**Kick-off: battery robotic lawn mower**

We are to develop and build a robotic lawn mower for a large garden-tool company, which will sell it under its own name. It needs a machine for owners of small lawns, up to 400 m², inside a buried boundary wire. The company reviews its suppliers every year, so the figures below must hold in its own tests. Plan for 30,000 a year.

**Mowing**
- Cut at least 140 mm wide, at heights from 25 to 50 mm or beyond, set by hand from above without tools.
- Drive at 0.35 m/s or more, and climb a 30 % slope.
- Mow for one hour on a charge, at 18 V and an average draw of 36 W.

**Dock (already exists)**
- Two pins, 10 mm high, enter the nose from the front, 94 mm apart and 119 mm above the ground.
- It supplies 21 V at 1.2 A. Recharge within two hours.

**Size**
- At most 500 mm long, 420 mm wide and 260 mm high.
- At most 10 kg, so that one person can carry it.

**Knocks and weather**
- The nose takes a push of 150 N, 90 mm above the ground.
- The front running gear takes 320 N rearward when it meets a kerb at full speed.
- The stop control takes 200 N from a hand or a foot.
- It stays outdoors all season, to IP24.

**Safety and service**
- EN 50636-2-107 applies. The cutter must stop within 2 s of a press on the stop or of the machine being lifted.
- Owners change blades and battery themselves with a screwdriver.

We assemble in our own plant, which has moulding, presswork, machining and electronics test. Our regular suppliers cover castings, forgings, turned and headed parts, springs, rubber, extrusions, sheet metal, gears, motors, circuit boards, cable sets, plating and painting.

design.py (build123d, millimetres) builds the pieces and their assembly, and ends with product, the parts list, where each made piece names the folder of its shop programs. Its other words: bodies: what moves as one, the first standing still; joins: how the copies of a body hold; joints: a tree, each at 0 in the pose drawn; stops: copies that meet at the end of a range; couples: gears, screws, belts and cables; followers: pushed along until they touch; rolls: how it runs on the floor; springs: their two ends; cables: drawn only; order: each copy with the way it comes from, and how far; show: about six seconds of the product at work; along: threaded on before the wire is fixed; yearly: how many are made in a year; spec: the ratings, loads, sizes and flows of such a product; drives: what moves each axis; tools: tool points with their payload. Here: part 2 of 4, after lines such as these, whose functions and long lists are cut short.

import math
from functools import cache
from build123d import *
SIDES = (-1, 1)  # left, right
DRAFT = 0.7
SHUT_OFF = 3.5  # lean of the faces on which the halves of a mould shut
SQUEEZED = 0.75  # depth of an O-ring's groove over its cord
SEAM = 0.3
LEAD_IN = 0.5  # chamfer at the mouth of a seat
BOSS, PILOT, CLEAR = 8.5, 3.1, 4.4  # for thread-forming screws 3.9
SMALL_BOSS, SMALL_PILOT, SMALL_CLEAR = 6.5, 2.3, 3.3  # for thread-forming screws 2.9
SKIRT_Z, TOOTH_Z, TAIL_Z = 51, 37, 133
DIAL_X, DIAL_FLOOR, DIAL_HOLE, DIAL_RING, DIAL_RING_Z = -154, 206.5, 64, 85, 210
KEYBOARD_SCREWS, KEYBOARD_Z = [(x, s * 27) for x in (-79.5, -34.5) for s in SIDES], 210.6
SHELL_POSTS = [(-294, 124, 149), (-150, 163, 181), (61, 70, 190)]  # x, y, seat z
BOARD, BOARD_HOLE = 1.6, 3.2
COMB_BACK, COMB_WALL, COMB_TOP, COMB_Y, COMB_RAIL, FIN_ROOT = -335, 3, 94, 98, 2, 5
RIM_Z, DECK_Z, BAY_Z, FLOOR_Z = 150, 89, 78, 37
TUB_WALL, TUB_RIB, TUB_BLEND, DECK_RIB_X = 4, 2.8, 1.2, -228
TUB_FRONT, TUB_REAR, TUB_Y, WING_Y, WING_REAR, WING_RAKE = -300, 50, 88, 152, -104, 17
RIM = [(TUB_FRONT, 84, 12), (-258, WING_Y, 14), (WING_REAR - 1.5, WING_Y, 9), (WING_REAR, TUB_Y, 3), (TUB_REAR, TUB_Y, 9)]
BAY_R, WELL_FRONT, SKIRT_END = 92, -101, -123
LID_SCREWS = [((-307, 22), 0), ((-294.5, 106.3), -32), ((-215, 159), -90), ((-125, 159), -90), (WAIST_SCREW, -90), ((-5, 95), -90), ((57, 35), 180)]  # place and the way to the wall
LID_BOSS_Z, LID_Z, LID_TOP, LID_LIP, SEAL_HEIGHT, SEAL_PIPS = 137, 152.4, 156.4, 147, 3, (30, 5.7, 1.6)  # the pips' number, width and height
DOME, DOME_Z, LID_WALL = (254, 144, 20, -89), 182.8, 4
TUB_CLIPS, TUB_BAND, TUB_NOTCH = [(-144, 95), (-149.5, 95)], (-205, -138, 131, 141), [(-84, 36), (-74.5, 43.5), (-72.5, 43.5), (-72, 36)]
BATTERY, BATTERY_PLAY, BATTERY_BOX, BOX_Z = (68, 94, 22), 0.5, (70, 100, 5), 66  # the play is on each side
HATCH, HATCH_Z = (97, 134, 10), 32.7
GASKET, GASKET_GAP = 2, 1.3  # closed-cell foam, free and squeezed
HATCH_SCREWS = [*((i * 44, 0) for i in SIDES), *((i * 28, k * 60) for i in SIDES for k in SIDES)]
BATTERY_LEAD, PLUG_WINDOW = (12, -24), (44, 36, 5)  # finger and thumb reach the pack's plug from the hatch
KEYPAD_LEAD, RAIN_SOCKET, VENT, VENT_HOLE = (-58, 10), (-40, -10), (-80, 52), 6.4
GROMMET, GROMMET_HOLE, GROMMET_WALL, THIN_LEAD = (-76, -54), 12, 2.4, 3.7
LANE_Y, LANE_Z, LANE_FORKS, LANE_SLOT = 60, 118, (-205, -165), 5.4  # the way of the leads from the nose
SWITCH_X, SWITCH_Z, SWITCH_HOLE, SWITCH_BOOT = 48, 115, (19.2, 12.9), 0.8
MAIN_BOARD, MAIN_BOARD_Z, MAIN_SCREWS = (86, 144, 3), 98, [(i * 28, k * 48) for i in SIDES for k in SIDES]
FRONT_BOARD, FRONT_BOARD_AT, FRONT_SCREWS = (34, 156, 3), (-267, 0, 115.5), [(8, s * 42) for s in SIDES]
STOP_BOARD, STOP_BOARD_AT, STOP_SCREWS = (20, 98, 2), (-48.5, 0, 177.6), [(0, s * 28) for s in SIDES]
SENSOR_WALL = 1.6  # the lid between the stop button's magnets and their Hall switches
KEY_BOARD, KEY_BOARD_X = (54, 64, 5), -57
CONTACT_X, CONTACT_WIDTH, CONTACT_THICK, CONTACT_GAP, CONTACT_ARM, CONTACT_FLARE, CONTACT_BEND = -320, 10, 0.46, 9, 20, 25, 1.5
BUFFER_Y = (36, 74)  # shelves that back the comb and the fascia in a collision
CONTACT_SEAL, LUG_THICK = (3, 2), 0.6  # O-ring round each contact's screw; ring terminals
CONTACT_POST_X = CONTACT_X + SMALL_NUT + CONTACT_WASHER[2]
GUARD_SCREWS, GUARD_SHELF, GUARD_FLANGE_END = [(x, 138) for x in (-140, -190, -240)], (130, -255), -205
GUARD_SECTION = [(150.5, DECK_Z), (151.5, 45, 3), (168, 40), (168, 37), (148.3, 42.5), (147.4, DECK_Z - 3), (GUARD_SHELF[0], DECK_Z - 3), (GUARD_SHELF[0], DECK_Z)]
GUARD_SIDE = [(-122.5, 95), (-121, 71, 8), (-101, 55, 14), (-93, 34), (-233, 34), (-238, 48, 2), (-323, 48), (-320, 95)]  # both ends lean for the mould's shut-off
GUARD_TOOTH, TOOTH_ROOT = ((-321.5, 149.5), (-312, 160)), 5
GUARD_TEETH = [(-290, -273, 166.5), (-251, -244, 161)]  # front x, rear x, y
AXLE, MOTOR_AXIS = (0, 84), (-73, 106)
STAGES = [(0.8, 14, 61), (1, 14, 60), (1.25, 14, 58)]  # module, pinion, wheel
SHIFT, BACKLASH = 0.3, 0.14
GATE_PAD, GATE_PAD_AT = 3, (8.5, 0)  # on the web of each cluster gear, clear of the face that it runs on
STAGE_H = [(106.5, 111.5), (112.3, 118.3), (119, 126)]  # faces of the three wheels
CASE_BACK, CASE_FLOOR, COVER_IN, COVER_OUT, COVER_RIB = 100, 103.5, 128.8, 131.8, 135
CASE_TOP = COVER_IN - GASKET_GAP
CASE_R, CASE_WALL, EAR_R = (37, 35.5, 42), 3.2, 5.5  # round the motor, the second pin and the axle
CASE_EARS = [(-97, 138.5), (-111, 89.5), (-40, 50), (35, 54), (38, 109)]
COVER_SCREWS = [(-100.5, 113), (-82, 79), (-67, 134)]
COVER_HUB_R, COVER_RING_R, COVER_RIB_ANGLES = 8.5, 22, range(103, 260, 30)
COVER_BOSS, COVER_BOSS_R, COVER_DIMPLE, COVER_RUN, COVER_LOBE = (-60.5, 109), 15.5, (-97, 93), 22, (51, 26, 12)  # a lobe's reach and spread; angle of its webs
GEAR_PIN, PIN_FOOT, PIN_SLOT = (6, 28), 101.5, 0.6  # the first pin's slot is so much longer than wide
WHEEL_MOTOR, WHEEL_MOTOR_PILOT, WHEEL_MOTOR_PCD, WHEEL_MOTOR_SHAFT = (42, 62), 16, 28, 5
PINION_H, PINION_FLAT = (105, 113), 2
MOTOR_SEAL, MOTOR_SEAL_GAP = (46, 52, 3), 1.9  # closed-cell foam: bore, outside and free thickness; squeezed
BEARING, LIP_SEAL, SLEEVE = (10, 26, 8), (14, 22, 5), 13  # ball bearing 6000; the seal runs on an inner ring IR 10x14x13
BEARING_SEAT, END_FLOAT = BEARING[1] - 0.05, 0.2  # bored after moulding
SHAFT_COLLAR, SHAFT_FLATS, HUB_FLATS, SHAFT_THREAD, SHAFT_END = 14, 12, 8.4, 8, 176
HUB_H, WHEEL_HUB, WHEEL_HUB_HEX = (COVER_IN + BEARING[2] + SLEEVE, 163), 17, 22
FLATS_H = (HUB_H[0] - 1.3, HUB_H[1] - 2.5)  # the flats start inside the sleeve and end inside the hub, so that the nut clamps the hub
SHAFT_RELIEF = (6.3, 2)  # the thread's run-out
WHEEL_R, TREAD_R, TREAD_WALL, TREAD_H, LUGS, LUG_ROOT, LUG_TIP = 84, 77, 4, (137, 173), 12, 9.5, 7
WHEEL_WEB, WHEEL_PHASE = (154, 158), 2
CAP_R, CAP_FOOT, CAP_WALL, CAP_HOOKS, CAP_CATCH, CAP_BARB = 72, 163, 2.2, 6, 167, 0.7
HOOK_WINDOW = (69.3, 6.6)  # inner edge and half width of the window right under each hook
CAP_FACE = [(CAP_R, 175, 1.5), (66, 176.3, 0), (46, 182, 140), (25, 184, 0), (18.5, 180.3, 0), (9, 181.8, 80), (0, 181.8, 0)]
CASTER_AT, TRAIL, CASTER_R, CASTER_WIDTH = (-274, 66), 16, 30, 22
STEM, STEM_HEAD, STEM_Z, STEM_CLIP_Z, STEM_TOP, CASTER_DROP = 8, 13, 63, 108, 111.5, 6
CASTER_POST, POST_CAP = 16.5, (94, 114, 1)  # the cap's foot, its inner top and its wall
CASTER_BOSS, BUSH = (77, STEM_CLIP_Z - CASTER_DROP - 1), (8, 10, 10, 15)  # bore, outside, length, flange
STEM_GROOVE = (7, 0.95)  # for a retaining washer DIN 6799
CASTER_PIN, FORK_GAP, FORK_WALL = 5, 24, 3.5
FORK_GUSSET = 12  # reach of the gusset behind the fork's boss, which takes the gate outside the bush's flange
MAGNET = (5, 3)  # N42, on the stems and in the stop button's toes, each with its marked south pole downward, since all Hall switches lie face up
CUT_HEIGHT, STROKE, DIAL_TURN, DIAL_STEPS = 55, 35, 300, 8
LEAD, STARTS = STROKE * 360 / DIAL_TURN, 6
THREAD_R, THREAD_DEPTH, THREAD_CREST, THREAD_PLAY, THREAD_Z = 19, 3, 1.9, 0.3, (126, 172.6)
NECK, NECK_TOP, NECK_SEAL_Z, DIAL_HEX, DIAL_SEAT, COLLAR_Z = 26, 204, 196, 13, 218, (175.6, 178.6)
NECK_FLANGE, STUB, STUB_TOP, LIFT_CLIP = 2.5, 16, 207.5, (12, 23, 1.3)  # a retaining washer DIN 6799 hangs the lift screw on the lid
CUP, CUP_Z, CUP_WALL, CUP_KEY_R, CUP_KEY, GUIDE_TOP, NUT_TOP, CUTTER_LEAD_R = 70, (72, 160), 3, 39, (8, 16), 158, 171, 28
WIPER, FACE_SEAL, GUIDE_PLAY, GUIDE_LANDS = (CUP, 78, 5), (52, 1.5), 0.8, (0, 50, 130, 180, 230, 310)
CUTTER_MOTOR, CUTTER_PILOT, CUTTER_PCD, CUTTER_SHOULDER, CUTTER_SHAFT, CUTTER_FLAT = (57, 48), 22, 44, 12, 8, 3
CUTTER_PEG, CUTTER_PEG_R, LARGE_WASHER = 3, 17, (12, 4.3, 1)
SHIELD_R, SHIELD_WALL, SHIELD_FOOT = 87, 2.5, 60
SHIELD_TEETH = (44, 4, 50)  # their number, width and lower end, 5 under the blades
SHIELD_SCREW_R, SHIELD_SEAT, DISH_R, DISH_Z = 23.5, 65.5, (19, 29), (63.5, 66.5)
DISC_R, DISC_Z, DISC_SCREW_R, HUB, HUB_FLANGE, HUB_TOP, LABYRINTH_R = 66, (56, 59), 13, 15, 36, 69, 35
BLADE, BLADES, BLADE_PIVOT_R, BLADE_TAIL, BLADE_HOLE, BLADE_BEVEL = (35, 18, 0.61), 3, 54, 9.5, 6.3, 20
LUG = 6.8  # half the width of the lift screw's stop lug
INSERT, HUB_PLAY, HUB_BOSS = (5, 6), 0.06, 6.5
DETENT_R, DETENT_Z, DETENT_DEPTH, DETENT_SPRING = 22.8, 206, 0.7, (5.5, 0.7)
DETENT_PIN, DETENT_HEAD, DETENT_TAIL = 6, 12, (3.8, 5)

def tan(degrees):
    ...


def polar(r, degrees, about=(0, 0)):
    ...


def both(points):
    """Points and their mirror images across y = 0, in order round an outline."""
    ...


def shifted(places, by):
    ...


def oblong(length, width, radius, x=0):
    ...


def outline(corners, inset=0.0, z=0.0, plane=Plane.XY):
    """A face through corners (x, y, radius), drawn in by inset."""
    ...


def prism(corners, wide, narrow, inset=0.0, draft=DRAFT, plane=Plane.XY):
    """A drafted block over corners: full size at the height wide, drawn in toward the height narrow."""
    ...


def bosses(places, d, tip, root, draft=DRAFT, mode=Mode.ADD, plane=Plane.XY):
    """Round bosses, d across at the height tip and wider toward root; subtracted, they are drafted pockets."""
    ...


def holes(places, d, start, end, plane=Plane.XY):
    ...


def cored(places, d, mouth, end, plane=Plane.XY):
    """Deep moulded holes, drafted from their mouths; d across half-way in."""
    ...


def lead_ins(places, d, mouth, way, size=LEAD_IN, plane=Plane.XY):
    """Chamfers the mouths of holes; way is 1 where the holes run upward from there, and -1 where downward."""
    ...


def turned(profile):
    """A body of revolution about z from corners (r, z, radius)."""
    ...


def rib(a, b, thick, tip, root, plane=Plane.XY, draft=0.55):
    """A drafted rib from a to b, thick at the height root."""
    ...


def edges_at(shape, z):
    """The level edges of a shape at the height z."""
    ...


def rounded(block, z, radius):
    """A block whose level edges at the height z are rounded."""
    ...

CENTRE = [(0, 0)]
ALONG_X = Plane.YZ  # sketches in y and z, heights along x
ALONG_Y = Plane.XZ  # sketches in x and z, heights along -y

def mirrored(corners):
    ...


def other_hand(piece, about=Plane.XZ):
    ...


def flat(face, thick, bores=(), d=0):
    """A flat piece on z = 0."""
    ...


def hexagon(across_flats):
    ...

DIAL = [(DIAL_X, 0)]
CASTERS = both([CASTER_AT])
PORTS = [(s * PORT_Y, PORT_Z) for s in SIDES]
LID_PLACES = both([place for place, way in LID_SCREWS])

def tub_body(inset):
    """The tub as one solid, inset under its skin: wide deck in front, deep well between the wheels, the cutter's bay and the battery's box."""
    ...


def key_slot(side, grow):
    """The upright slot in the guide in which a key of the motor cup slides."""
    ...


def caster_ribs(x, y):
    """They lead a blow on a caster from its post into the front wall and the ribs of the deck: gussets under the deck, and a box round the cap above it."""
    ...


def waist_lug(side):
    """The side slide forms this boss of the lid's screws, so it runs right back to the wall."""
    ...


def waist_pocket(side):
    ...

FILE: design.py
def make_tub():
    deck_top = DECK_Z + TUB_WALL
    with BuildPart() as lands:
        add([rib(polar(CUP / 2 - 1, a, DIAL[0]), polar(CUP / 2 + 2, a, DIAL[0]), 5, GUIDE_TOP, DECK_Z) for a in GUIDE_LANDS])
        holes(DIAL, CUP + GUIDE_PLAY, DECK_Z, GUIDE_TOP)
    with BuildPart() as tub:
        add(tub_body(0))
        add(tub_body(TUB_WALL), mode=Mode.SUBTRACT)
        # Rounded inside corners of the well and the cutter's bay; the battery's box stays square for the pack
        corners = [*edges_at(tub, FLOOR_Z + TUB_WALL), *(edges_at(tub, z).sort_by_distance((x, 0, z))[0] for x, z in ((WELL_FRONT, DECK_Z), (WELL_FRONT, BAY_Z + TUB_WALL), (DIAL_X + BAY_R, BAY_Z)))]
        fillet(corners, TUB_BLEND)
        # Guide of the motor cup, with its six straight lands, two key slots, stays and the wiper's seat
        bosses(DIAL, CUP + GUIDE_PLAY + 7.1, GUIDE_TOP, DECK_Z + 1, 0.55)
        fillet(tub.edges(Select.NEW), TUB_BLEND)
        add([prism(key_slot(s, 3.8), DECK_Z + 1, GUIDE_TOP, draft=0.55) for s in SIDES])
        add([rib(polar(CUP / 2 + 3, a, DIAL[0]), polar(CUP / 2 + 24, a, DIAL[0]), 2.8, 125, DECK_Z + 1) for a in (130, 180, 230)])
        bosses(DIAL, WIPER[1] + 6, DECK_Z - WIPER[2] - 0.5, DECK_Z + 1)
        fillet(tub.edges(Select.NEW), TUB_BLEND)
        holes(DIAL, WIPER[1], DECK_Z - WIPER[2] - 1, DECK_Z)
        lead_ins(DIAL, WIPER[1], DECK_Z - WIPER[2] - 0.5, 1)
        bosses(DIAL, CUP + GUIDE_PLAY + 0.4, DECK_Z, GUIDE_TOP, 0.55, Mode.SUBTRACT)
        add(lands.part)
        lead_ins(DIAL, CUP + GUIDE_PLAY, GUIDE_TOP, -1, 1.2)
        add([prism(key_slot(s, 0.6), GUIDE_TOP, deck_top, draft=0.55) for s in SIDES], mode=Mode.SUBTRACT)
        # Ribs that stiffen the deck, with forks that carry the leads
        add([rib((x, s * 50), (x, s * (WING_Y - 2.5)), TUB_RIB, deck_top + 16, DECK_Z + 1) for x in LANE_FORKS for s in SIDES])
        prongs = [(x, s * LANE_Y + k * LANE_SLOT / 2, k) for x in LANE_FORKS for s in SIDES for k in SIDES]
        add([rib((x, y), (x, y + k * 4.5), TUB_RIB - 0.4, LANE_Z + 7, deck_top + 15) for x, y, k in prongs])
        add(rib((DECK_RIB_X, 2.5 - WING_Y), (DECK_RIB_X, WING_Y - 2.5), TUB_RIB, deck_top + 16, DECK_Z + 1))
        add([rib((-270, s * y), (-128, s * y), TUB_RIB, deck_top + 14, DECK_Z + 1) for y in (88, 116) for s in SIDES])
        # Ribs that tie the battery's box to the walls of the well, and ribs in it that locate the pack
        add([rib((x, s * (BATTERY_BOX[1] / 2 + 2)), (x, s * (TUB_Y - 3)), TUB_RIB, BOX_Z, FLOOR_Z + 1) for x in (-14, 14) for s in SIDES])
        add([rib((polar(BAY_R + 2.5, math.degrees(math.asin(y / BAY_R)), DIAL[0])[0], s * y), (-BATTERY_BOX[0] / 2 - 2, s * y), TUB_RIB, BOX_Z, FLOOR_Z + 1) for y in (14, 38) for s in SIDES])
        pack, box = (BATTERY[0] / 2 + BATTERY_PLAY, BATTERY[1] / 2 + BATTERY_PLAY), (BATTERY_BOX[0] / 2 + 2, BATTERY_BOX[1] / 2 + 2)
        add([rib((i * pack[0], k * 19), (i * box[0], k * 19), TUB_RIB, FLOOR_Z + 3.5, BOX_Z + 1) for i in SIDES for k in SIDES])
        add([rib((i * 18, k * pack[1]), (i * 18, k * box[1]), TUB_RIB, FLOOR_Z + 3.5, BOX_Z + 1) for i in SIDES for k in SIDES])
        # The well's sides run on as skirts beside the cutter
        add([rib((WELL_FRONT + 2, s * (TUB_Y - 2.8)), (SKIRT_END, s * (TUB_Y - 2.8)), 3.6, FLOOR_Z, DECK_Z + 1) for s in SIDES])
        # Caster posts
        for end in CASTER_BOSS:
            bosses(CASTERS, CASTER_POST, end, DECK_Z + TUB_WALL / 2)
        for place in CASTERS:
            add(caster_ribs(*place))
        holes(CASTERS, BUSH[1] - 0.08, *CASTER_BOSS)
        for mouth, way in zip(CASTER_BOSS, (1, -1)):
            lead_ins(CASTERS, BUSH[1] - 0.08, mouth, way)
        # Bosses for lid, guards, hatch and boards
        for (x, y), way in LID_SCREWS:
            add([rib((x, s * y), polar(8.5, s * way, (x, s * y)), 2.6, LID_BOSS_Z + 0.5, LID_LIP - 0.5) for s in SIDES])
        bosses(LID_PLACES, BOSS - 0.3, LID_BOSS_Z, RIM_Z)
        for s in SIDES:
            add(waist_lug(s))
            add(waist_pocket(s), mode=Mode.SUBTRACT)
        cored(LID_PLACES, PILOT, RIM_Z, LID_BOSS_Z)
        for places, d, face in ((both(GUARD_SCREWS), BOSS, DECK_Z), (HATCH_SCREWS, BOSS - 0.7, FLOOR_Z)):
            bosses(places, d, face + 14, face + 1)
            cored(places, PILOT, face, face + 11.5)
        for places, seat, face in ((MAIN_SCREWS, MAIN_BOARD_Z, BOX_Z), (shifted(FRONT_SCREWS, FRONT_BOARD_AT), FRONT_BOARD_AT[2], DECK_Z)):
            bosses(places, SMALL_BOSS, seat, face + TUB_WALL - 1)
            cored(places, SMALL_PILOT - 0.1, seat, seat - 12)
            cored(places, 3, face, seat - 15)
        add(prism(shifted(oblong(*PLUG_WINDOW), BATTERY_LEAD), BOX_Z + TUB_WALL + 1, BOX_Z), mode=Mode.SUBTRACT)
        for s in SIDES:
            # Collar and posts for the wheel drive
            bosses([MOTOR_AXIS], WHEEL_MOTOR[0] + 10.5, s * CASE_BACK, s * (TUB_Y - 2.5), plane=ALONG_Y)
            fillet(tub.edges(Select.NEW), TUB_BLEND)
            bosses([MOTOR_AXIS], WHEEL_MOTOR[0] + 2, s * (TUB_Y - 6), s * CASE_BACK, mode=Mode.SUBTRACT, plane=ALONG_Y)
            bosses(CASE_EARS, BOSS, s * CASE_BACK, s * (TUB_Y - 2.5), plane=ALONG_Y)
            bosses([p for p in CASE_EARS if p[1] < deck_top and p[0] < WELL_FRONT], BOSS - 0.2, s * (TUB_Y - 4), s * TUB_Y, plane=ALONG_Y)
            cored(CASE_EARS, PILOT, s * CASE_BACK, s * (TUB_Y - 2), ALONG_Y)
            # Clip pockets and the sunken band in the side wall
            marks = [[(x + u, z + v) for u, v, _ in oblong(4.2, 7, 0)] for x, z in TUB_CLIPS]
            marks.append([(TUB_BAND[i], TUB_BAND[k]) for i, k in ((0, 2), (1, 2), (1, 3), (0, 3))])
            add([prism(mark, s * (WING_Y + 1), s * (WING_Y - 1.9), draft=3, plane=ALONG_Y) for mark in marks], mode=Mode.SUBTRACT)
            add(prism(TUB_NOTCH, s * TUB_Y, s * (TUB_Y - 2.8), draft=0, plane=ALONG_Y), mode=Mode.SUBTRACT)
        # Buffers behind the comb
        add([prism([(s * y, z) for y, z in zip((*BUFFER_Y, *BUFFER_Y[::-1]), (DECK_Z, DECK_Z, deck_top, deck_top))], TUB_FRONT + 3, COMB_BACK + SEAM, plane=ALONG_X) for s in SIDES])
        # Posts for the charging contacts, with cheeks that keep them upright
        bosses(PORTS, 10.6, CONTACT_POST_X, TUB_FRONT + 2, plane=ALONG_X)
        add([rib((y + s * (CONTACT_WIDTH / 2 + 1.3), z - 3), (y + s * (CONTACT_WIDTH / 2 + 1.3), z + 3), 2.6, CONTACT_X - 3, TUB_FRONT + 2, ALONG_X) for y, z in PORTS for s in SIDES])
        add([rib((y - CONTACT_WIDTH / 2 - 1, z), (y + CONTACT_WIDTH / 2 + 1, z), 5, CONTACT_POST_X + 0.5, TUB_FRONT + 2, ALONG_X) for y, z in PORTS])
        cored(PORTS, SMALL_CLEAR + 0.1, CONTACT_POST_X - 1, TUB_FRONT + 6, ALONG_X)
        holes(PORTS, CONTACT_SEAL[0] + 2.55 * CONTACT_SEAL[1], CONTACT_POST_X, CONTACT_POST_X + SQUEEZED * CONTACT_SEAL[1], ALONG_X)
        # Sunken seat of the main switch
        window = [(y, SWITCH_Z + z) for y, z, _ in oblong(*SWITCH_HOLE, 0)]
        add(prism(window, TUB_REAR + 1, SWITCH_X, -3, 10, ALONG_X), mode=Mode.SUBTRACT)
        add(prism(window, SWITCH_X, TUB_REAR - 6, draft=0, plane=ALONG_X), mode=Mode.SUBTRACT)
    return tub.part


def dome(inset):
    return rounded(prism(oblong(*DOME), LID_Z, DOME_Z - inset, inset, 6), DOME_Z - inset, 1.5 * LID_WALL - inset)


def make_lid():
    under, posts = DOME_Z - LID_WALL, [(x, s * y, seat) for x, y, seat in SHELL_POSTS for s in SIDES]
    detent, stop_screws = [(DIAL_X + DETENT_R, 0)], shifted(STOP_SCREWS, STOP_BOARD_AT)
    with BuildPart() as lid:
        add([prism(both(RIM), LID_Z, end, -2.4) for end in (LID_LIP, LID_TOP)])
        add(prism(both(RIM), LID_LIP, LID_Z, TUB_WALL + 2.7, 3), mode=Mode.SUBTRACT)
        add(prism(both(RIM), LID_LIP, LID_Z, -0.7, 2) - prism(both(RIM), LID_Z, LID_LIP, TUB_WALL + 0.6, 2), mode=Mode.SUBTRACT)
        # Ears for its own screws, and posts on which the shell stands
        for (x, y), way in LID_SCREWS:
            add([rib((x, s * y), polar(5.6, s * way, (x, s * y)), 8, LID_TOP, LID_Z) for s in SIDES])
        bosses(LID_PLACES, BOSS + 0.3, LID_TOP, LID_Z)
        bosses(LID_PLACES, BOSS - 0.4, RIM_Z, LID_Z)
        holes(LID_PLACES, CLEAR, RIM_Z, LID_TOP)
        for (x, y, seat), way, reach in zip(posts, (32, -32, 90, -90, 180, 180), (15, 15, 10, 10, 10, 10)):
            add(rib((x, y), polar(reach, way, (x, y)), 12, LID_TOP, LID_Z))
            outer, inner = ((seat, LID_Z), (seat - 3, LID_Z - 1)) if seat > LID_TOP else ((seat - 3, LID_TOP), (seat, LID_TOP + 1))
            bosses([(x, y)], 14, *outer)
            bosses([(x, y)], 9.2, *inner, mode=Mode.SUBTRACT)
            holes([(x, y)], CLEAR, seat - 3, seat)
        add(dome(0))
        fillet(lid.edges(Select.NEW).filter_by_position(Axis.Z, LID_TOP - 1, LID_TOP + 1), LID_WALL / 2)
        add(dome(LID_WALL), mode=Mode.SUBTRACT)
        add([rib((x, s * (DOME[1] / 2 - 4)), (x, s * (WING_Y - 6)), 2.6, LID_TOP + 6, LID_TOP - 1) for x in (-125, -165, -200) for s in SIDES])
        # Neck bearing of the lift screw, its stop and the detent's pocket
        bosses(DIAL, NECK + 6.4, NECK_TOP, under + 1)
        fillet(lid.edges(Select.NEW), LID_WALL / 2)
        bosses(detent, DETENT_PIN + 4.6, DETENT_Z - 0.8, under + 1)
        add(rib((DIAL_X + NECK / 2 + 2, 0), (DIAL_X + DETENT_R - 4, 0), 3.6, NECK_TOP - 1, under + 1))
        holes(DIAL, NECK + 0.4, under - 1, NECK_TOP - NECK_FLANGE)
        fillet(edges_at(lid, NECK_TOP - NECK_FLANGE), NECK_FLANGE / 2)
        holes(DIAL, STUB + 0.6, under, NECK_TOP + 2)
        bosses(DIAL, NECK + 0.2, under + 3, under, 20, Mode.SUBTRACT)  # leads the O-ring in
        lead_ins(DIAL, STUB + 0.6, NECK_TOP - NECK_FLANGE, 1)
        cored(detent, DETENT_PIN + 0.15, DETENT_Z, DOME_Z)
        lead_ins(detent, DETENT_PIN + 0.35, DETENT_Z - 0.8, -1, 0.3)
        ends = [Vector(x, s * (LUG + 0.04)).rotate(Axis.Z, turn) for s, turn in ((1, 0), (-1, -DIAL_TURN)) for x in (22.4, 26)[::s]]
        add(prism([(DIAL_X + end.X, end.Y) for end in ends], under + 1, COLLAR_Z[0] - 0.5, draft=0))
        # Thin window and blind bosses for the stop board
        add(prism(oblong(*STOP_BOARD, STOP_BOARD_AT[0]), under, DOME_Z - SENSOR_WALL, -1, 6), mode=Mode.SUBTRACT)
        for end in (STOP_BOARD_AT[2] + BOARD, DOME_Z + 7):
            bosses(stop_screws, SMALL_BOSS, end, DOME_Z - SENSOR_WALL / 2)
        holes(stop_screws, SMALL_PILOT, STOP_BOARD_AT[2], DOME_Z + 5)
        holes([GROMMET], GROMMET_HOLE, under - 1, DOME_Z)
        holes([GROMMET], GROMMET_HOLE + 6, under - 1, DOME_Z - GROMMET_WALL)
        holes([VENT], VENT_HOLE, under - 1, DOME_Z)
    return lid.part


def make_rim_seal():
    """Its pips grip the walls of the lid's groove, so that it stays in the lid on the way down"""
    middle, (count, d, height) = outline(both(RIM), TUB_WALL / 2).outer_wire(), SEAL_PIPS
    with BuildPart() as seal:
        extrude(outline(both(RIM), 0.15) - outline(both(RIM), TUB_WALL - 0.15), SEAL_HEIGHT, dir=(0, 0, 1))
        fillet([*seal.edges().group_by(Axis.Z)[0], *seal.edges().group_by(Axis.Z)[-1]], 1.2)
        for end in (SEAL_HEIGHT - height, SEAL_HEIGHT + height):
            bosses([tuple(middle @ (k / count)) for k in range(count)], d - height * tan(30), end / 2, SEAL_HEIGHT / 2, 30)
    return seal.part


def make_hatch():
    top = FLOOR_Z - GASKET_GAP
    with BuildPart() as hatch:
        add(prism(oblong(*HATCH), top, HATCH_Z, draft=1.5))
        bosses(HATCH_SCREWS, 7.4, FLOOR_Z, top - 1)
        add(prism(oblong(*BATTERY_BOX), top, FLOOR_Z + 3, 0.5))
        add(prism(oblong(*BATTERY_BOX), FLOOR_Z + 3, top, 2.5), mode=Mode.SUBTRACT)
        add([rib((-BATTERY_BOX[0] / 2 + 2, y), (BATTERY_BOX[0] / 2 - 2, y), 2, FLOOR_Z + 3, top - 1) for y in (-30, -10, 10, 30)])
        holes(HATCH_SCREWS, CLEAR, HATCH_Z, FLOOR_Z)
    return hatch.part


def make_hatch_gasket():
    """It sits snugly round the hatch's spigot"""
    return flat(outline(oblong(*BATTERY_BOX), -4) - outline(oblong(*BATTERY_BOX), 0.5), GASKET)


def make_battery_pad():
    return flat(outline(oblong(*BATTERY[:2], 5)), 6)


@cache
def make_right_guard():
    with BuildPart() as guard:
        add(prism(GUARD_SECTION, -330, -90, draft=0, plane=ALONG_X))
        add(prism(GUARD_SIDE, -120, -180, draft=0, plane=ALONG_Y), mode=Mode.INTERSECT)
        add(prism([(GUARD_FLANGE_END + 6, 172), (GUARD_FLANGE_END - 8, 151.8), (-340, 151.8), (-340, 172)], 30, 47.5, draft=0), mode=Mode.SUBTRACT)
        add(prism([(GUARD_SHELF[1], 125), (GUARD_SHELF[1] - 14, 147.3), (-340, 147.3), (-340, 125)], DECK_Z - 4, DECK_Z + 1, draft=0), mode=Mode.SUBTRACT)
        add(rib(*GUARD_TOOTH, 3, TOOTH_Z, SKIRT_Z - 0.5))
        for front, rear, y in GUARD_TEETH:
            side = lambda x, s: [(x + s * TOOTH_ROOT, SKIRT_Z), (x + s * TOOTH_ROOT, SKIRT_Z - 3.2), (x + s * 1.2, SKIRT_Z - 3.6, 4), (x, TOOTH_Z, 2.5)]
            tooth = prism(side(front, -1) + side(rear, 1)[::-1], -140, -175, draft=0, plane=ALONG_Y)
            add(tooth & prism([(149.5, SKIRT_Z - 0.5), (y, SKIRT_Z - 0.5), (y - 0.2, TOOTH_Z - 1), (y - 2.6, TOOTH_Z - 1), (y - 2.8, SKIRT_Z - 3), (149.5, SKIRT_Z - 3)], -330, -200, draft=0, plane=ALONG_X))
        holes(GUARD_SCREWS, CLEAR, DECK_Z - 3, DECK_Z)
    return guard.part


def make_left_guard():
    return other_hand(make_right_guard())


def make_charging_contact():
    """A U of spring bronze whose two arms grip the dock's pin; its back lies on z = 0."""
    half, r = CONTACT_GAP / 2 + CONTACT_THICK / 2, CONTACT_BEND + CONTACT_THICK / 2
    lip = (half + 5 * math.sin(math.radians(CONTACT_FLARE)), CONTACT_ARM + 5 * math.cos(math.radians(CONTACT_FLARE)))
    arm = [(half, CONTACT_THICK / 2), (half, CONTACT_ARM), lip]
    with BuildPart() as contact:
        with BuildSketch(Plane.XZ):
            with BuildLine():
                FilletPolyline(*mirrored(arm[::-1]), *arm, radius=r)
            trace(line_width=CONTACT_THICK)
        extrude(amount=CONTACT_WIDTH / 2, both=True)
        holes(CENTRE, 3.2, 0, CONTACT_THICK)
    return contact.part


def make_main_board():
    return flat(outline(oblong(*MAIN_BOARD)), BOARD, MAIN_SCREWS, BOARD_HOLE)


def make_front_board():
    return flat(outline(oblong(*FRONT_BOARD)), BOARD, FRONT_SCREWS, BOARD_HOLE)


def make_stop_board():
    return flat(outline(oblong(*STOP_BOARD)), BOARD, STOP_SCREWS, BOARD_HOLE)


def make_keypad_board():
    return flat(outline(oblong(*KEY_BOARD)), BOARD, shifted(KEYBOARD_SCREWS, (-KEY_BOARD_X, 0)), BOARD_HOLE)


# ---------------------------------------------------------------- wheel drives

def bearing_to(a, b):
    return math.degrees(math.atan2(b[1] - a[1], b[0] - a[0]))


CENTRES = [module * (pinion + wheel) / 2 for module, pinion, wheel in STAGES]
FIRST_PIN = polar(CENTRES[0], bearing_to(MOTOR_AXIS, AXLE), MOTOR_AXIS)
SPAN = math.dist(FIRST_PIN, AXLE)
SECOND_PIN = polar(CENTRES[2], bearing_to(AXLE, FIRST_PIN) - math.degrees(math.acos((CENTRES[2] ** 2 + SPAN**2 - CENTRES[1] ** 2) / (2 * CENTRES[2] * SPAN))), AXLE)
TRAIN = [MOTOR_AXIS, FIRST_PIN, SECOND_PIN, AXLE]
WHEEL_MOTOR_SCREWS = [polar(WHEEL_MOTOR_PCD / 2, 30 + 90 * k, MOTOR_AXIS) for k in range(4)]


def train_angles():
    """How rotor, first cluster, second cluster and axle are turned when their teeth mesh."""
    angles = [WHEEL_PHASE]
    for (module, pinion, wheel), small, large in zip(STAGES[::-1], TRAIN[-2::-1], TRAIN[::-1]):
        line = bearing_to(large, small)
        angles.insert(0, (line + 180 + 180 / pinion + (line - angles[0]) * wheel / pinion) % 360)
    return angles


def gear(module, teeth, shift):
    """The outline of an involute gear of 20 degrees, with a tooth on +x."""
    pitch, pressure = module * teeth / 2, math.radians(20)
    base, root, tip = pitch * math.cos(pressure), pitch + module * (shift - 1.25), pitch + module * (shift + 1)
    involute = lambda angle: math.tan(angle) - angle
    half = lambda r: math.degrees((module * (math.pi / 2 + 2 * shift * math.tan(pressure)) - BACKLASH) / (2 * pitch) + involute(pressure) - involute(math.acos(min(base / r, 1))))
    start = max(base, root)
    radii, edges = [start + (tip - start) * (k / 4) ** 1.5 for k in range(5)], []
    for k in range(teeth):
        at = 360 * k / teeth
        for s in SIDES:
            edges.append(Edge.make_spline([Vector(polar(r, at + s * half(r))) for r in radii]))
            if root < start:
                edges.append(Edge.make_line(polar(root, at + s * half(start)), polar(start, at + s * half(start))))
        edges.append(Edge.make_three_point_arc(polar(tip, at - half(tip)), polar(tip, at), polar(tip, at + half(tip))))
        edges.append(Edge.make_three_point_arc(polar(root, at + half(start)), polar(root, at + 180 / teeth), polar(root, at + 360 / teeth - half(start))))
    return Face(Wire(edges))


def toothed(stage, large, low, high):
    module, pinion, wheel = STAGES[stage]
    return Solid.extrude(Pos(0, 0, low) * (gear(module, wheel, -SHIFT) if large else gear(module, pinion, SHIFT)), (0, 0, high - low))


def web_recess(stage, hub_r):
    """The ring that thins a wheel to a web between hub and rim."""
    (module, _, wheel), (low, high) = STAGES[stage], STAGE_H[stage]
    rim = module * (wheel / 2 - SHIFT - 1.25) - 2.6
    return turned([(hub_r, low), (rim, low), (rim - 0.2, high - 3, 1), (hub_r + 0.2, high - 3, 1)])


def cluster(stage):
    low, high = STAGE_H[stage]
    with BuildPart() as gears:
        add([toothed(stage, True, low, high), toothed(stage + 1, False, high, STAGE_H[stage + 1][1] + 0.3)])
        add(web_recess(stage, GEAR_PIN[0] / 2 + 2.5), mode=Mode.SUBTRACT)
        bosses([GATE_PAD_AT], GATE_PAD, low, high - 1, 3)
        holes(CENTRE, GEAR_PIN[0] + 0.2, low, COVER_IN)
        lead_ins(CENTRE, GEAR_PIN[0] + 0.2, low, 1, 0.3)
    return gears.part


def make_first_cluster():
    return cluster(0)


def make_second_cluster():
    return cluster(1)


def double_d(d, flats, low, high):
    """A round bar with two flats that face y."""
    with BuildPart() as bar:
        with BuildSketch(Plane.XY.offset(low)):
            Circle(d / 2)
            Rectangle(d + 1, flats, mode=Mode.INTERSECT)
        extrude(amount=high - low)
    return bar.part


def make_axle_gear():
    low, high = CASE_FLOOR + BEARING[2] + 0.4, COVER_IN - 0.4
    with BuildPart() as wheel:
        add(toothed(2, True, *STAGE_H[2]))
        add(web_recess(2, SHAFT_COLLAR / 2 + 3), mode=Mode.SUBTRACT)
        for end in (low, high):
            bosses(CENTRE, SHAFT_COLLAR + 5.8, end, STAGE_H[2][1] - 1.5)
        fillet(wheel.edges(Select.NEW), 1)
        add(double_d(SHAFT_COLLAR + 0.15, SHAFT_FLATS + 0.15, low, high), mode=Mode.SUBTRACT)
        for end, way in ((low, 1), (high, -1)):
            bosses(CENTRE, SHAFT_FLATS, end + way * 1.5, end, 45, Mode.SUBTRACT)
    return wheel.part


def make_pinion():
    with BuildPart() as pinion:
        add(toothed(0, False, *PINION_H))
        add(d_bar(WHEEL_MOTOR_SHAFT + HUB_PLAY, PINION_FLAT + HUB_PLAY / 2, *PINION_H), mode=Mode.SUBTRACT)
    return pinion.part


def make_wheel_shaft():
    seat, collar, thread, relief = BEARING[0] / 2, SHAFT_COLLAR / 2, SHAFT_THREAD / 2, SHAFT_RELIEF[0] / 2
    inner, shoulder = CASE_FLOOR + BEARING[2], FLATS_H[1]
    with BuildPart() as shaft:
        add(turned([
            (0, CASE_FLOOR), (seat - 0.5, CASE_FLOOR), (seat, CASE_FLOOR + 0.5), (seat, inner), (collar, inner), (collar, COVER_IN), (seat, COVER_IN), (seat, shoulder - 0.5), (seat - 0.5, shoulder),
            (relief, shoulder), (relief, shoulder + SHAFT_RELIEF[1]), (thread, shoulder + SHAFT_RELIEF[1]), (thread, SHAFT_END - 1), (thread - 1, SHAFT_END), (0, SHAFT_END),
        ]))
        for flats, low, high in ((SHAFT_FLATS, inner, COVER_IN), (HUB_FLATS, *FLATS_H)):
            with Locations(*((0, s * (flats / 2 + 2), (low + high) / 2) for s in SIDES)):
                Box(SHAFT_COLLAR + 2, 4, high - low, mode=Mode.SUBTRACT)
    return shaft.part


def case_outline(inset, z):
    """The belt round the three chambers of the gear case."""
    rounds = [(place, r - inset) for place, r in zip((MOTOR_AXIS, SECOND_PIN, AXLE), CASE_R)]
    ways = [bearing_to(a, b) + math.degrees(math.acos((ra - rb) / math.dist(a, b))) for (a, ra), (b, rb) in zip(rounds, rounds[1:] + rounds[:1])]
    edges = []
    for k, (place, r) in enumerate(rounds):
        come, go, (following, r_next) = ways[k - 1], ways[k], rounds[(k + 1) % 3]
        edges.append(Edge.make_three_point_arc(polar(r, come, place), polar(r, come - (come - go) % 360 / 2, place), polar(r, go, place)))
        edges.append(Edge.make_line(polar(r, go, place), polar(r_next, go, following)))
    return Pos(0, 0, z) * Wire(edges)


def case_block(inset, wide, narrow):
    return Solid.make_loft([case_outline(inset, wide), case_outline(inset + abs(wide - narrow) * tan(DRAFT), narrow)], ruled=True)


@cache
def make_left_gear_case():
    seal_r, groove = MOTOR_SEAL[0] / 2, CASE_BACK + MOTOR_SEAL_GAP
    slot_mouth, seat_mouth = (low - 0.3 for low, high in STAGE_H[:2])
    with BuildPart() as case:
        add(case_block(0, CASE_TOP, CASE_BACK))
        bosses(CASE_EARS, 2 * EAR_R - 0.7, CASE_BACK, CASE_TOP)
        # The ears stand proud of the wall: the cover is clamped on them, and they locate the gasket
        bosses(CASE_EARS, 2 * EAR_R - 0.4, COVER_IN, CASE_TOP)
        add(case_block(-0.2, COVER_IN + 1, CASE_TOP), mode=Mode.SUBTRACT)
        add(rounded(case_block(CASE_WALL, CASE_TOP, CASE_FLOOR), CASE_FLOOR, CASE_WALL / 2), mode=Mode.SUBTRACT)
        bosses(COVER_SCREWS, SMALL_BOSS, COVER_IN, CASE_FLOOR - 1)
        bosses([AXLE], BEARING[1] + 6.4, CASE_FLOOR + BEARING[2], CASE_FLOOR - 1)
        fillet(case.edges(Select.NEW), CASE_WALL / 2)
        for place, mouth in ((FIRST_PIN, slot_mouth), (SECOND_PIN, seat_mouth)):
            bosses([place], GEAR_PIN[0] + 5, mouth, CASE_FLOOR - 1)
        lead_ins([SECOND_PIN], GEAR_PIN[0] - 0.05, seat_mouth, -1, 0.4)
        holes([SECOND_PIN], GEAR_PIN[0] - 0.05, PIN_FOOT, seat_mouth)
        # The first pin is held by the cover's long seat; here it stands in a slot that points at the second, so that the case shuts however its halves shrink
        with BuildSketch(Plane.XY.offset(PIN_FOOT)), Locations(FIRST_PIN):
            SlotCenterToCenter(PIN_SLOT, GEAR_PIN[0] + 0.02, bearing_to(FIRST_PIN, SECOND_PIN))
        extrude(amount=slot_mouth - PIN_FOOT, mode=Mode.SUBTRACT)
        chamfer(edges_at(case, slot_mouth).sort_by_distance((*FIRST_PIN, slot_mouth))[:4], 0.4)
        holes([AXLE], BEARING_SEAT, CASE_FLOOR, CASE_TOP)
        holes([AXLE], 19, CASE_FLOOR - 1, CASE_TOP)
        lead_ins([AXLE], BEARING_SEAT, CASE_FLOOR + BEARING[2], -1)
        cored(CASE_EARS, CLEAR + 0.1, CASE_BACK, COVER_IN)
        cored(COVER_SCREWS, SMALL_PILOT - 0.1, COVER_IN, CASE_FLOOR)
        holes([MOTOR_AXIS], WHEEL_MOTOR_PILOT + 0.1, CASE_BACK, CASE_FLOOR)
        lead_ins([MOTOR_AXIS], WHEEL_MOTOR_PILOT + 0.1, CASE_BACK, 1)
        holes(WHEEL_MOTOR_SCREWS, SMALL_CLEAR, CASE_BACK, CASE_FLOOR)
        add(Pos(*MOTOR_AXIS) * turned([(seal_r - 0.2, CASE_BACK), (seal_r + 3.2, CASE_BACK), (seal_r + 3.1, groove), (seal_r - 0.1, groove)]), mode=Mode.SUBTRACT)
    return case.part


def make_right_gear_case():
    return other_hand(make_left_gear_case(), Plane.XY)

@cache
def make_left_gear_cover():
    shoulder = COVER_IN + BEARING[2]
    seal_top = shoulder + 1.5 + LIP_SEAL[2]
    (x, z), (reach, spread, web) = MOTOR_AXIS, COVER_LOBE
    hoop = shifted(both([(-COVER_RING_R, COVER_RING_R, COVER_RING_R - 0.01), (COVER_RUN + 4, COVER_RING_R)]), MOTOR_AXIS)
    with BuildPart() as ring:
        add(prism(hoop, COVER_OUT - 1, COVER_RIB - 0.5, -1.1, 3))
        add(prism(hoop, COVER_RIB - 0.5, COVER_OUT - 1, 0.9, 3), mode=Mode.SUBTRACT)
        split(bisect_by=Plane.YZ.offset(x + COVER_RUN), keep=Keep.BOTTOM)
    with BuildPart() as cover:
        add(case_block(0, COVER_IN, COVER_OUT))
        bosses(CASE_EARS, 2 * EAR_R, COVER_OUT, COVER_IN)
        add(Pos(*AXLE) * turned([(0, COVER_IN + 1), (16.3, COVER_IN + 1), (16.1, shoulder + 0.5), (14.3, shoulder + 2.5), (14.1, seal_top), (0, seal_top)]))
        fillet(cover.edges(Select.NEW), (COVER_OUT - COVER_IN) / 2)
        # The two front ears stand on lobes, between short webs
        for a in (bearing_to(MOTOR_AXIS, ear) for ear in CASE_EARS[:2]):
            add(prism([polar(CASE_R[0] - 1, a - spread, MOTOR_AXIS), (*polar(reach, a, MOTOR_AXIS), 8), polar(CASE_R[0] - 1, a + spread, MOTOR_AXIS)], COVER_IN, COVER_OUT))
            add([rib(*(polar(CASE_R[0] + k, a + s * web, MOTOR_AXIS) for k in (-1.5, 3)), 1.6, COVER_OUT + 2, COVER_OUT - 1) for s in SIDES])
        # Hub, round boss, ring and spokes over the motor; spokes round the axle's bearing
        bosses([MOTOR_AXIS], 2 * COVER_HUB_R, COVER_RIB + 0.5, COVER_IN + 1)
        bosses([COVER_BOSS], 2 * COVER_BOSS_R, COVER_RIB - 1, COVER_IN + 1)
        add(ring.part)
        spokes = [(MOTOR_AXIS, COVER_HUB_R - 1, COVER_RING_R + (1 if k % 3 == 2 else 9), a) for k, a in enumerate(COVER_RIB_ANGLES)]
        spokes += [(AXLE, 15, CASE_R[2] - 4, a) for a in range(0, 360, 45)]
        add([rib(polar(start, a, place), polar(end, a, place), 1.8, COVER_RIB, COVER_OUT - 1) for place, start, end, a in spokes])
        bosses([MOTOR_AXIS], 2 * COVER_HUB_R - 5.5, COVER_RIB - 2.3, COVER_IN, mode=Mode.SUBTRACT)
        bosses([COVER_BOSS], 2 * COVER_BOSS_R - 5.5, COVER_RIB - 3.8, COVER_IN, mode=Mode.SUBTRACT)
        holes([COVER_DIMPLE], 3, COVER_OUT - 1.2, COVER_OUT)
        for place, (low, high) in zip((FIRST_PIN, SECOND_PIN), STAGE_H[1:]):
            bosses([place], GEAR_PIN[0] + 5, high + 0.6, COVER_IN + 1)
            lead_ins([place], GEAR_PIN[0] - 0.02, high + 0.6, 1, 0.4)
        holes([FIRST_PIN, SECOND_PIN], GEAR_PIN[0] - 0.02, CASE_FLOOR, PIN_FOOT + GEAR_PIN[1] + 0.5)
        holes([AXLE], BEARING_SEAT, COVER_IN, shoulder + END_FLOAT)
        holes([AXLE], 19, shoulder, seal_top)
        holes([AXLE], LIP_SEAL[1], seal_top - LIP_SEAL[2], seal_top)
        lead_ins([AXLE], BEARING_SEAT, COVER_IN, 1)
        lead_ins([AXLE], LIP_SEAL[1], seal_top, -1)
        holes(CASE_EARS, CLEAR, COVER_IN, COVER_OUT)
        holes(COVER_SCREWS, SMALL_CLEAR, COVER_IN, COVER_OUT)
    return cover.part


def make_right_gear_cover():
    return other_hand(make_left_gear_cover(), Plane.XY)


def make_case_gasket():
    return flat(Face(case_outline(0, 0), [case_outline(CASE_WALL, 0)]), GASKET)


def make_motor_seal():
    """It is soft enough to stay squeezed behind the motor, where the gears leave no room for a screw"""
    bore, outside, thick = MOTOR_SEAL
    return tube(outside, bore, thick)


WHEEL_MID = sum(TREAD_H) / 2


def wheel_hub_blank():
    """The hub's outside: a barrel, and a hexagon by which the wheel's web grips it."""
    middle = sum(WHEEL_WEB) / 2
    with BuildPart() as blank:
        for end, face in zip(HUB_H, WHEEL_WEB):
            bosses(CENTRE, WHEEL_HUB - 2 * abs(end - middle) * tan(1.5), end, middle, 1.5)
            add(prism(hexagon(WHEEL_HUB_HEX), middle, face, draft=2))
    return blank.part


def make_wheel_hub():
    """The wheel is moulded round it; the nut clamps it against sleeve, bearing and collar, metal on metal"""
    with BuildPart() as hub:
        add(wheel_hub_blank())
        add(double_d(BEARING[0] + HUB_PLAY, HUB_FLATS + HUB_PLAY, *HUB_H), mode=Mode.SUBTRACT)
        lead_ins(CENTRE, HUB_FLATS, HUB_H[0], 1, 1.1)
    return hub.part


def hook_windows(foot):
    """The rooms under the hooks, which widen down to the height foot and reach into the rim."""
    edge, half = HOOK_WINDOW
    room = prism(both([(edge, half), (TREAD_R - TREAD_WALL / 2, half)]), CAP_CATCH, foot, draft=-SHUT_OFF)
    return [Rot(0, 0, 360 * k / CAP_HOOKS) * room for k in range(CAP_HOOKS)]


def make_wheel():
    (low, high), (web_low, web_high), inside = TREAD_H, WHEEL_WEB, TREAD_R - TREAD_WALL
    lug = [(TREAD_R - 1.5, LUG_ROOT / 2), (WHEEL_R - 0.1, LUG_TIP / 2, 0.8), (WHEEL_R - 0.1, -LUG_TIP / 2, 0.8), (TREAD_R - 1.5, -LUG_ROOT / 2)]
    core_r, blend = (TREAD_R + WHEEL_R) / 2 - 0.4, TREAD_WALL / 2
    with BuildPart() as windows:
        add(hook_windows(low - 1))
        bosses(CENTRE, 2 * inside + 0.4, CAP_CATCH, low, 0.55, Mode.INTERSECT)
    with BuildPart() as wheel:
        add(turned([
            (0, web_low - 2.6), (14.8, web_low - 2.6), (15, web_low, 1.2), (17.6, web_low, 1.2), (17.8, low + 1), (20.2, low + 1), (20.4, web_low, 1.2), (inside, web_low, blend), (inside + 0.25, low),
            (TREAD_R - 0.25, low), (TREAD_R, WHEEL_MID), (TREAD_R - 0.25, high), (inside + 0.25, high), (inside, web_high, blend), (15, web_high, blend), (14.8, web_high + 2.6), (0, web_high + 2.6),
        ]))
        # Two staggered rows of lugs, cored from the chassis side
        for start, end in ((0, high), (180 / LUGS, low)):
            with PolarLocations(0, LUGS, start):
                add(prism(lug, WHEEL_MID, end))
        cored([polar(core_r, 360 * k / LUGS) for k in range(LUGS)], 3.6, WHEEL_MID, high - 2)
        cored([polar(core_r, 360 * (k + 0.5) / LUGS) for k in range(LUGS)], 3.6, low, WHEEL_MID - 2)
        with PolarLocations(0, LUGS, 180 / LUGS):
            add([rib((19, 0), (inside + 1, 0), 2.8, low + 3, web_low + 1), rib((inside - 9, 0), (inside + 1, 0), 2.8, CAP_FOOT, web_high - 1)])
        add(turned([(45.6, web_low + 1), (45.8, low + 2), (48.2, low + 2), (48.4, web_low + 1)]))
        # Hooks for the cap's bead, each over a window in the web through which it is let go
        hook = Solid.revolve(outline([(inside + 1, CAP_CATCH), (CAP_R + 0.25, CAP_CATCH), (CAP_R + 0.25, CAP_CATCH + 1), (inside + 1, CAP_CATCH + 5)], plane=Plane.XZ), 10, Axis.Z)
        with PolarLocations(0, CAP_HOOKS, -5):
            add(hook)
        add(windows.part, mode=Mode.SUBTRACT)
        add(wheel_hub_blank(), mode=Mode.SUBTRACT)
    return wheel.part


def cap_body(inset):
    face = [(min(r, CAP_R - inset), h - inset, radius / 2 if inset and r == CAP_R else radius) for r, h, radius in CAP_FACE]
    return turned([(0, CAP_FOOT), (CAP_R + 0.15 - inset, CAP_FOOT), *face])


def make_wheel_cap():
    with BuildPart() as cap:
        add(cap_body(0))
        add(turned([(CAP_R - 1, CAP_FOOT), (CAP_R + 0.15, CAP_FOOT), (CAP_R + 0.1 + CAP_BARB, CAP_CATCH - 1.6), (CAP_R + 0.1 + CAP_BARB, CAP_CATCH - 0.1), (CAP_R - 1, CAP_CATCH - 0.1)]))
        add(cap_body(CAP_WALL), mode=Mode.SUBTRACT)
    return cap.part


# ---------------------------------------------------------------- casters

CROWN_Z = STEM_Z + 4
CASTER_CLIP = FORK_GAP / 2 + FORK_WALL + 0.9  # where the pin's clip stands


def fork_room(inset=0.0):
    return prism(oblong(90, FORK_GAP + 1, 0), CASTER_R - 12, STEM_Z + inset, -inset)


def make_caster_fork():
    cheek = [(-11, CROWN_Z, 3), (-12, 56), (TRAIL - 12, CASTER_R - 8, 9), (TRAIL + 9.5, CASTER_R - 8, 9), (TRAIL + 3, CROWN_Z, 6)]
    with BuildPart() as fork:
        add([prism(cheek, 0, s * 20, plane=Plane.XZ) for s in SIDES])
        add(prism(oblong(80, FORK_GAP + 1 + 2 * FORK_WALL, 0), CASTER_R - 12, CROWN_Z + 1), mode=Mode.INTERSECT)
        add(fork_room(), mode=Mode.SUBTRACT)
        bosses(CENTRE, STEM + 6.6, CASTER_BOSS[0] - 1, CROWN_Z - 1)
        gusset = [(STEM / 2 + 1, CROWN_Z - 1), (STEM / 2 + 1, CASTER_BOSS[0] - 1), (FORK_GUSSET, CASTER_BOSS[0] - 1), (FORK_GUSSET + 2, CROWN_Z - 1)]
        add(prism(gusset, -FORK_WALL / 2, FORK_WALL / 2, draft=0, plane=ALONG_Y))
        holes(CENTRE, STEM - 0.08, STEM_Z, CASTER_BOSS[0])
        lead_ins(CENTRE, STEM - 0.08, STEM_Z, 1)
        holes([(TRAIL, CASTER_R)], CASTER_PIN - 0.05, -20, 20, Plane.XZ)
        for s in SIDES:
            lead_ins([(TRAIL, CASTER_R)], CASTER_PIN - 0.05, s * (FORK_GAP / 2 + 0.5 + FORK_WALL), -s, 0.6, Plane.XZ)
    return fork.part


def make_caster_wheel():
    half, hub = CASTER_WIDTH / 2, FORK_GAP / 2 - 0.1
    side = [(CASTER_PIN / 2 + 0.2, hub - LEAD_IN), (CASTER_PIN / 2 + 0.2 + LEAD_IN, hub), (5.4, hub), (5.6, 1.7), (CASTER_R - 3.6, 1.7), (CASTER_R - 3.4, half), (CASTER_R - 1.2, half, 1.8)]
    with BuildPart() as wheel:
        add(turned([(CASTER_PIN / 2 + 0.08, 0), *side, (CASTER_R + 0.05, 0, 8), *((r, -z, *rest) for r, z, *rest in reversed(side))]))
    return wheel.part


def make_caster_stem():
    r, (groove, width) = STEM / 2 - 0.02, (STEM_GROOVE[0] / 2, STEM_GROOVE[1])
    with BuildPart() as stem:
        add(turned([
            (0, STEM_Z - 2.4), (STEM_HEAD / 2, STEM_Z - 2.4, 0.5), (STEM_HEAD / 2, STEM_Z), (r, STEM_Z), (r, STEM_CLIP_Z), (groove, STEM_CLIP_Z), (groove, STEM_CLIP_Z + width), (r, STEM_CLIP_Z + width),
            (r, STEM_TOP - 0.4), (r - 0.4, STEM_TOP), (MAGNET[0] / 2 + 0.04, STEM_TOP), (MAGNET[0] / 2 + 0.04, STEM_TOP - 1.2), (0, STEM_TOP - 1.2),
        ]))
    return stem.part


def make_caster_pin():
    r, head, end = CASTER_PIN / 2, -CASTER_CLIP + 0.5, CASTER_CLIP + 2.6
    with BuildPart() as pin:
        add(turned([(0, head - 1.8), (4.2, head - 1.8, 0.5), (4.2, head), (r, head), (r, CASTER_CLIP - 0.5), (2, CASTER_CLIP - 0.5), (2, CASTER_CLIP + 0.25), (r, CASTER_CLIP + 0.25), (r, end - 0.5), (r - 0.5, end), (0, end)]))
    return pin.part


# ---------------------------------------------------------------- cutter and lift

CUTTER_SCREWS = [polar(CUTTER_PCD / 2, 45 + 90 * k) for k in range(4)]
SHIELD_SCREWS = [polar(SHIELD_SCREW_R, 90 * k) for k in range(4)]
CUP_KEYS = both([(0, CUP_KEY_R)])
DISC_SCREWS = [polar(DISC_SCREW_R, 60 + 120 * k) for k in range(3)]
PIVOTS = [polar(BLADE_PIVOT_R, 360 * k / BLADES) for k in range(BLADES)]
NUT_MID, NUT_SEGMENT = (CUP_Z[1] + NUT_TOP) / 2, 44
SHAFT_TIP = DISC_Z[0] + 0.5


def make_motor_cup():
    low, high = CUP_Z
    with BuildPart() as cup:
        bosses(CENTRE, CUP, low, high, 0)
        chamfer(cup.edges().sort_by(Axis.Z)[0], 0.8)
        bosses(CUP_KEYS, CUP_KEY[0], high - CUP_KEY[1], high, 0)
        with Locations(*((0, s * (CUP / 2 + 0.5), high - CUP_KEY[1] / 2) for s in SIDES)):
            Box(4, 4, CUP_KEY[1])
        bosses(CENTRE, CUP - 2 * CUP_WALL - 1.6, low + CUP_WALL, high, 0.55, Mode.SUBTRACT)
        cored(CUP_KEYS, SMALL_PILOT, high, high - CUP_KEY[1] + 2)
        holes(CENTRE, CUTTER_PILOT + 0.1, low, high)
        lead_ins(CENTRE, CUTTER_PILOT + 0.1, low + CUP_WALL, -1)
        holes(CUTTER_SCREWS, CLEAR, low, low + CUP_WALL)
        # A peg clocks the motor; the shield hangs on bosses of its own
        bosses([(CUTTER_PEG_R, 0)], CUTTER_PEG - 0.4, low + CUP_WALL + 2.5, low + CUP_WALL, 4.5)
        bosses(SHIELD_SCREWS, SMALL_BOSS - 0.2, SHIELD_SEAT, low)
        cored(SHIELD_SCREWS, SMALL_PILOT, SHIELD_SEAT, low + 1.5)
        bore, cord = FACE_SEAL
        add(tube(bore + 2.4 * cord, bore - 0.4 * cord, cord, low + CUP_WALL - SQUEEZED * cord), mode=Mode.SUBTRACT)
    return cup.part


def nut_segment():
    """One short flight of the nut's left-hand thread; the six don't overlap, so the nut leaves a plain mould."""
    tip, root, crest = THREAD_R - THREAD_DEPTH + THREAD_PLAY, THREAD_R + THREAD_PLAY + 1, THREAD_CREST / 2
    section = [(tip, -crest), (root, -crest - (root - tip) / 2), (root, crest + (root - tip) / 2), (tip, crest)]
    turns = [NUT_SEGMENT * (k / 4 - 0.5) for k in range(5)]
    return Solid.make_loft([Wire.make_polygon([(*polar(r, a), NUT_MID + z - a * LEAD / 360) for r, z in section]) for a in turns])


def make_lift_nut():
    low, bore = CUP_Z[1], 2 * (THREAD_R + THREAD_PLAY)
    with BuildPart() as flights:
        with PolarLocations(0, STARTS):
            add(nut_segment())
        bosses(CENTRE, bore + 1, low, NUT_TOP, 0, Mode.INTERSECT)
    with BuildPart() as nut:
        bosses(CENTRE, CUP - 0.2, low + 3, low)
        bosses(CUP_KEYS, CUP_KEY[0] - 0.2, low + 3, low)
        add(rib(*CUP_KEYS, 6, low + 3, low))
        bosses(CENTRE, bore + 5.6, NUT_TOP, low + 1)
        fillet(nut.edges(Select.NEW), 1.4)
        holes(CENTRE, bore, low, NUT_TOP)
        add(flights.part)
        holes(CUP_KEYS, SMALL_CLEAR, low, low + 3)
        # An open notch, into which the motor's lead is laid with its plug on
        add(prism(oblong(2 * (CUP / 2 - CUTTER_LEAD_R + 5), 8, 3.9, CUP / 2), low + 5, low), mode=Mode.SUBTRACT)
    return nut.part


def make_lift_screw():
    (low, high), root = THREAD_Z, THREAD_R - THREAD_DEPTH
    crest, foot = (180 * width / LEAD for width in (THREAD_CREST, THREAD_CREST + THREAD_DEPTH))
    edges = []
    for k in range(STARTS):
        at = 360 * (k + 0.5) / STARTS + (NUT_MID - low) * 360 / LEAD
        edges += [Edge.make_three_point_arc(polar(root, at + s * foot), polar((root + THREAD_R) / 2, at + s * (foot + crest) / 2), polar(THREAD_R, at + s * crest)) for s in SIDES]
        edges.append(Edge.make_three_point_arc(*(polar(THREAD_R, at + a) for a in (-crest, 0, crest))))
        edges.append(Edge.make_three_point_arc(*(polar(root, at + a) for a in (foot, 180 / STARTS, 360 / STARTS - foot))))
    neck, groove, stub, (under, over) = NECK / 2, NECK / 2 - 1.45, STUB / 2, COLLAR_Z
    shoulder, (clip, _, thick) = NECK_TOP - NECK_FLANGE - 0.6, LIFT_CLIP
    with BuildPart() as screw:
        add(Solid.extrude_linear_with_rotation(Pos(0, 0, low) * Face(Wire(edges)), (0, 0, low), (0, 0, high - low), -(high - low) * 360 / LEAD))
        add(turned([
            (0, high), (root, high), (root, under, 1.4), (21, under), (21, over), (neck, over, 1.2), (neck, NECK_SEAL_Z - 1.35), (groove, NECK_SEAL_Z - 1.35, 0.3), (groove, NECK_SEAL_Z + 1.35, 0.3), (neck, NECK_SEAL_Z + 1.35),
            (neck, shoulder - 0.8), (neck - 0.8, shoulder), (stub, shoulder, 0.8), (stub, NECK_TOP), (clip / 2, NECK_TOP), (clip / 2, NECK_TOP + thick + 0.05), (stub, NECK_TOP + thick + 0.05),
            (stub, STUB_TOP - 0.3), (stub - 0.3, STUB_TOP), (0, STUB_TOP),
        ]))
        add(prism(both([(17, LUG + 0.1), (25.2, LUG)]), under, over, draft=0))  # meets the stop under the lid
        add(prism(hexagon(DIAL_HEX), STUB_TOP, DIAL_SEAT))
        add(turned([(0, low), (root - 2, low), (root - 2.5, under + 0.4, 1.4), (neck - 2.9, under + 0.8, 1.4), (neck - 3.2, shoulder - 3, 1.4), (4.4, shoulder - 3), (3.6, NECK_TOP - 1.5, 1.4), (0, NECK_TOP - 1.5)]), mode=Mode.SUBTRACT)
        cored(CENTRE, PILOT, DIAL_SEAT, NECK_TOP + 1)
    return screw.part


def make_blade_shield():
    """Its dish passes under the motor's screws, and takes the cup's bosses in four sockets."""
    top, under, ring = CUP_Z[0], CUP_Z[0] - SHIELD_WALL, LABYRINTH_R + 3.5
    (hole, dish), (low, floor), (count, width, tip) = DISH_R, DISH_Z, SHIELD_TEETH
    with BuildPart() as shield:
        add(turned([
            (hole, floor), (dish, floor), (dish + 0.2, top), (SHIELD_R - 10, top, 8), (SHIELD_R, SHIELD_FOOT), (SHIELD_R - 3.2, SHIELD_FOOT), (SHIELD_R - 11.2, under, 5.5),
            (ring + 1.1, under), (ring + 0.9, DISC_Z[1] + 2.5), (ring - 0.9, DISC_Z[1] + 2.5), (ring - 1.1, under), (dish + SHIELD_WALL + 0.2, under), (dish + SHIELD_WALL, low), (hole, low),
        ]))
        # Teeth that keep fingers from the blades and let grass through
        with PolarLocations(0, count):
            add(rib((SHIELD_R - 3, 0), (SHIELD_R - 0.6, 0), width, tip, SHIELD_FOOT + 0.5))
        bosses(SHIELD_SCREWS, SMALL_BOSS, SHIELD_SEAT, floor, 20, Mode.SUBTRACT)
        holes(SHIELD_SCREWS, SMALL_CLEAR, low, floor)
    return shield.part


def d_bar(d, flat_at, low, high):
    """A round bar with one flat that faces +x."""
    with BuildPart() as bar:
        bosses(CENTRE, d, low, high, 0)
        split(bisect_by=Plane.YZ.offset(flat_at), keep=Keep.BOTTOM)
    return bar.part


def make_disc_hub():
    low, seat = DISC_Z
    with BuildPart() as hub:
        bosses(CENTRE, HUB_FLANGE, seat + 3, seat, 2)
        bosses(CENTRE, HUB - 0.4, HUB_TOP, seat + 1, 1.5)
        bosses(CENTRE, HUB - 0.2, low, seat, 1.5)
        bosses(DISC_SCREWS, 7.6, seat + HUB_BOSS, seat + 1, 2)
        add(d_bar(CUTTER_SHAFT + HUB_PLAY, CUTTER_FLAT + HUB_PLAY / 2, low, HUB_TOP), mode=Mode.SUBTRACT)
        lead_ins(CENTRE, 2 * CUTTER_FLAT, HUB_TOP, -1, 1.4)
        holes(DISC_SCREWS, 4, seat, seat + HUB_BOSS)
    return hub.part


def make_blade_disc():
    low, top = DISC_Z
    with BuildPart() as disc:
        add(turned([
            (HUB / 2 + 0.05, low), (DISC_R, low), (DISC_R - 0.3, top + 4), (DISC_R - 2.6, top + 4), (DISC_R - 2.8, top),
            (LABYRINTH_R + 1.1, top), (LABYRINTH_R + 0.9, top + 8), (LABYRINTH_R - 0.9, top + 8), (LABYRINTH_R - 1.1, top), (HUB / 2 + 0.05, top),
        ]))
        bosses(PIVOTS, 10.5, top + 7, top - 1)
        with PolarLocations(0, 2 * BLADES):
            add(rib((LABYRINTH_R + 7, 0), (DISC_R - 2, 0), 2.2, top + 3.5, top - 1))
        holes(PIVOTS, INSERT[0], low, low + INSERT[1])
        holes(PIVOTS, CLEAR, low, top + 7)
        holes(DISC_SCREWS, CLEAR, low, top)
        lead_ins(CENTRE, HUB + 0.1, top, -1)
    return disc.part


def make_blade():
    length, width, thick = BLADE
    land = thick / tan(BLADE_BEVEL)
    with BuildPart() as blade:
        extrude(outline(oblong(length, width, 1, length / 2 - BLADE_TAIL)), thick, dir=(0, 0, 1))
        add(prism([(-width / 2, 0), (width / 2, 0), (width / 2 - land, thick), (-width / 2 + land, thick)], -length, length, draft=0, plane=ALONG_X), mode=Mode.INTERSECT)
        holes(CENTRE, BLADE_HOLE, 0, thick)
    return blade.part
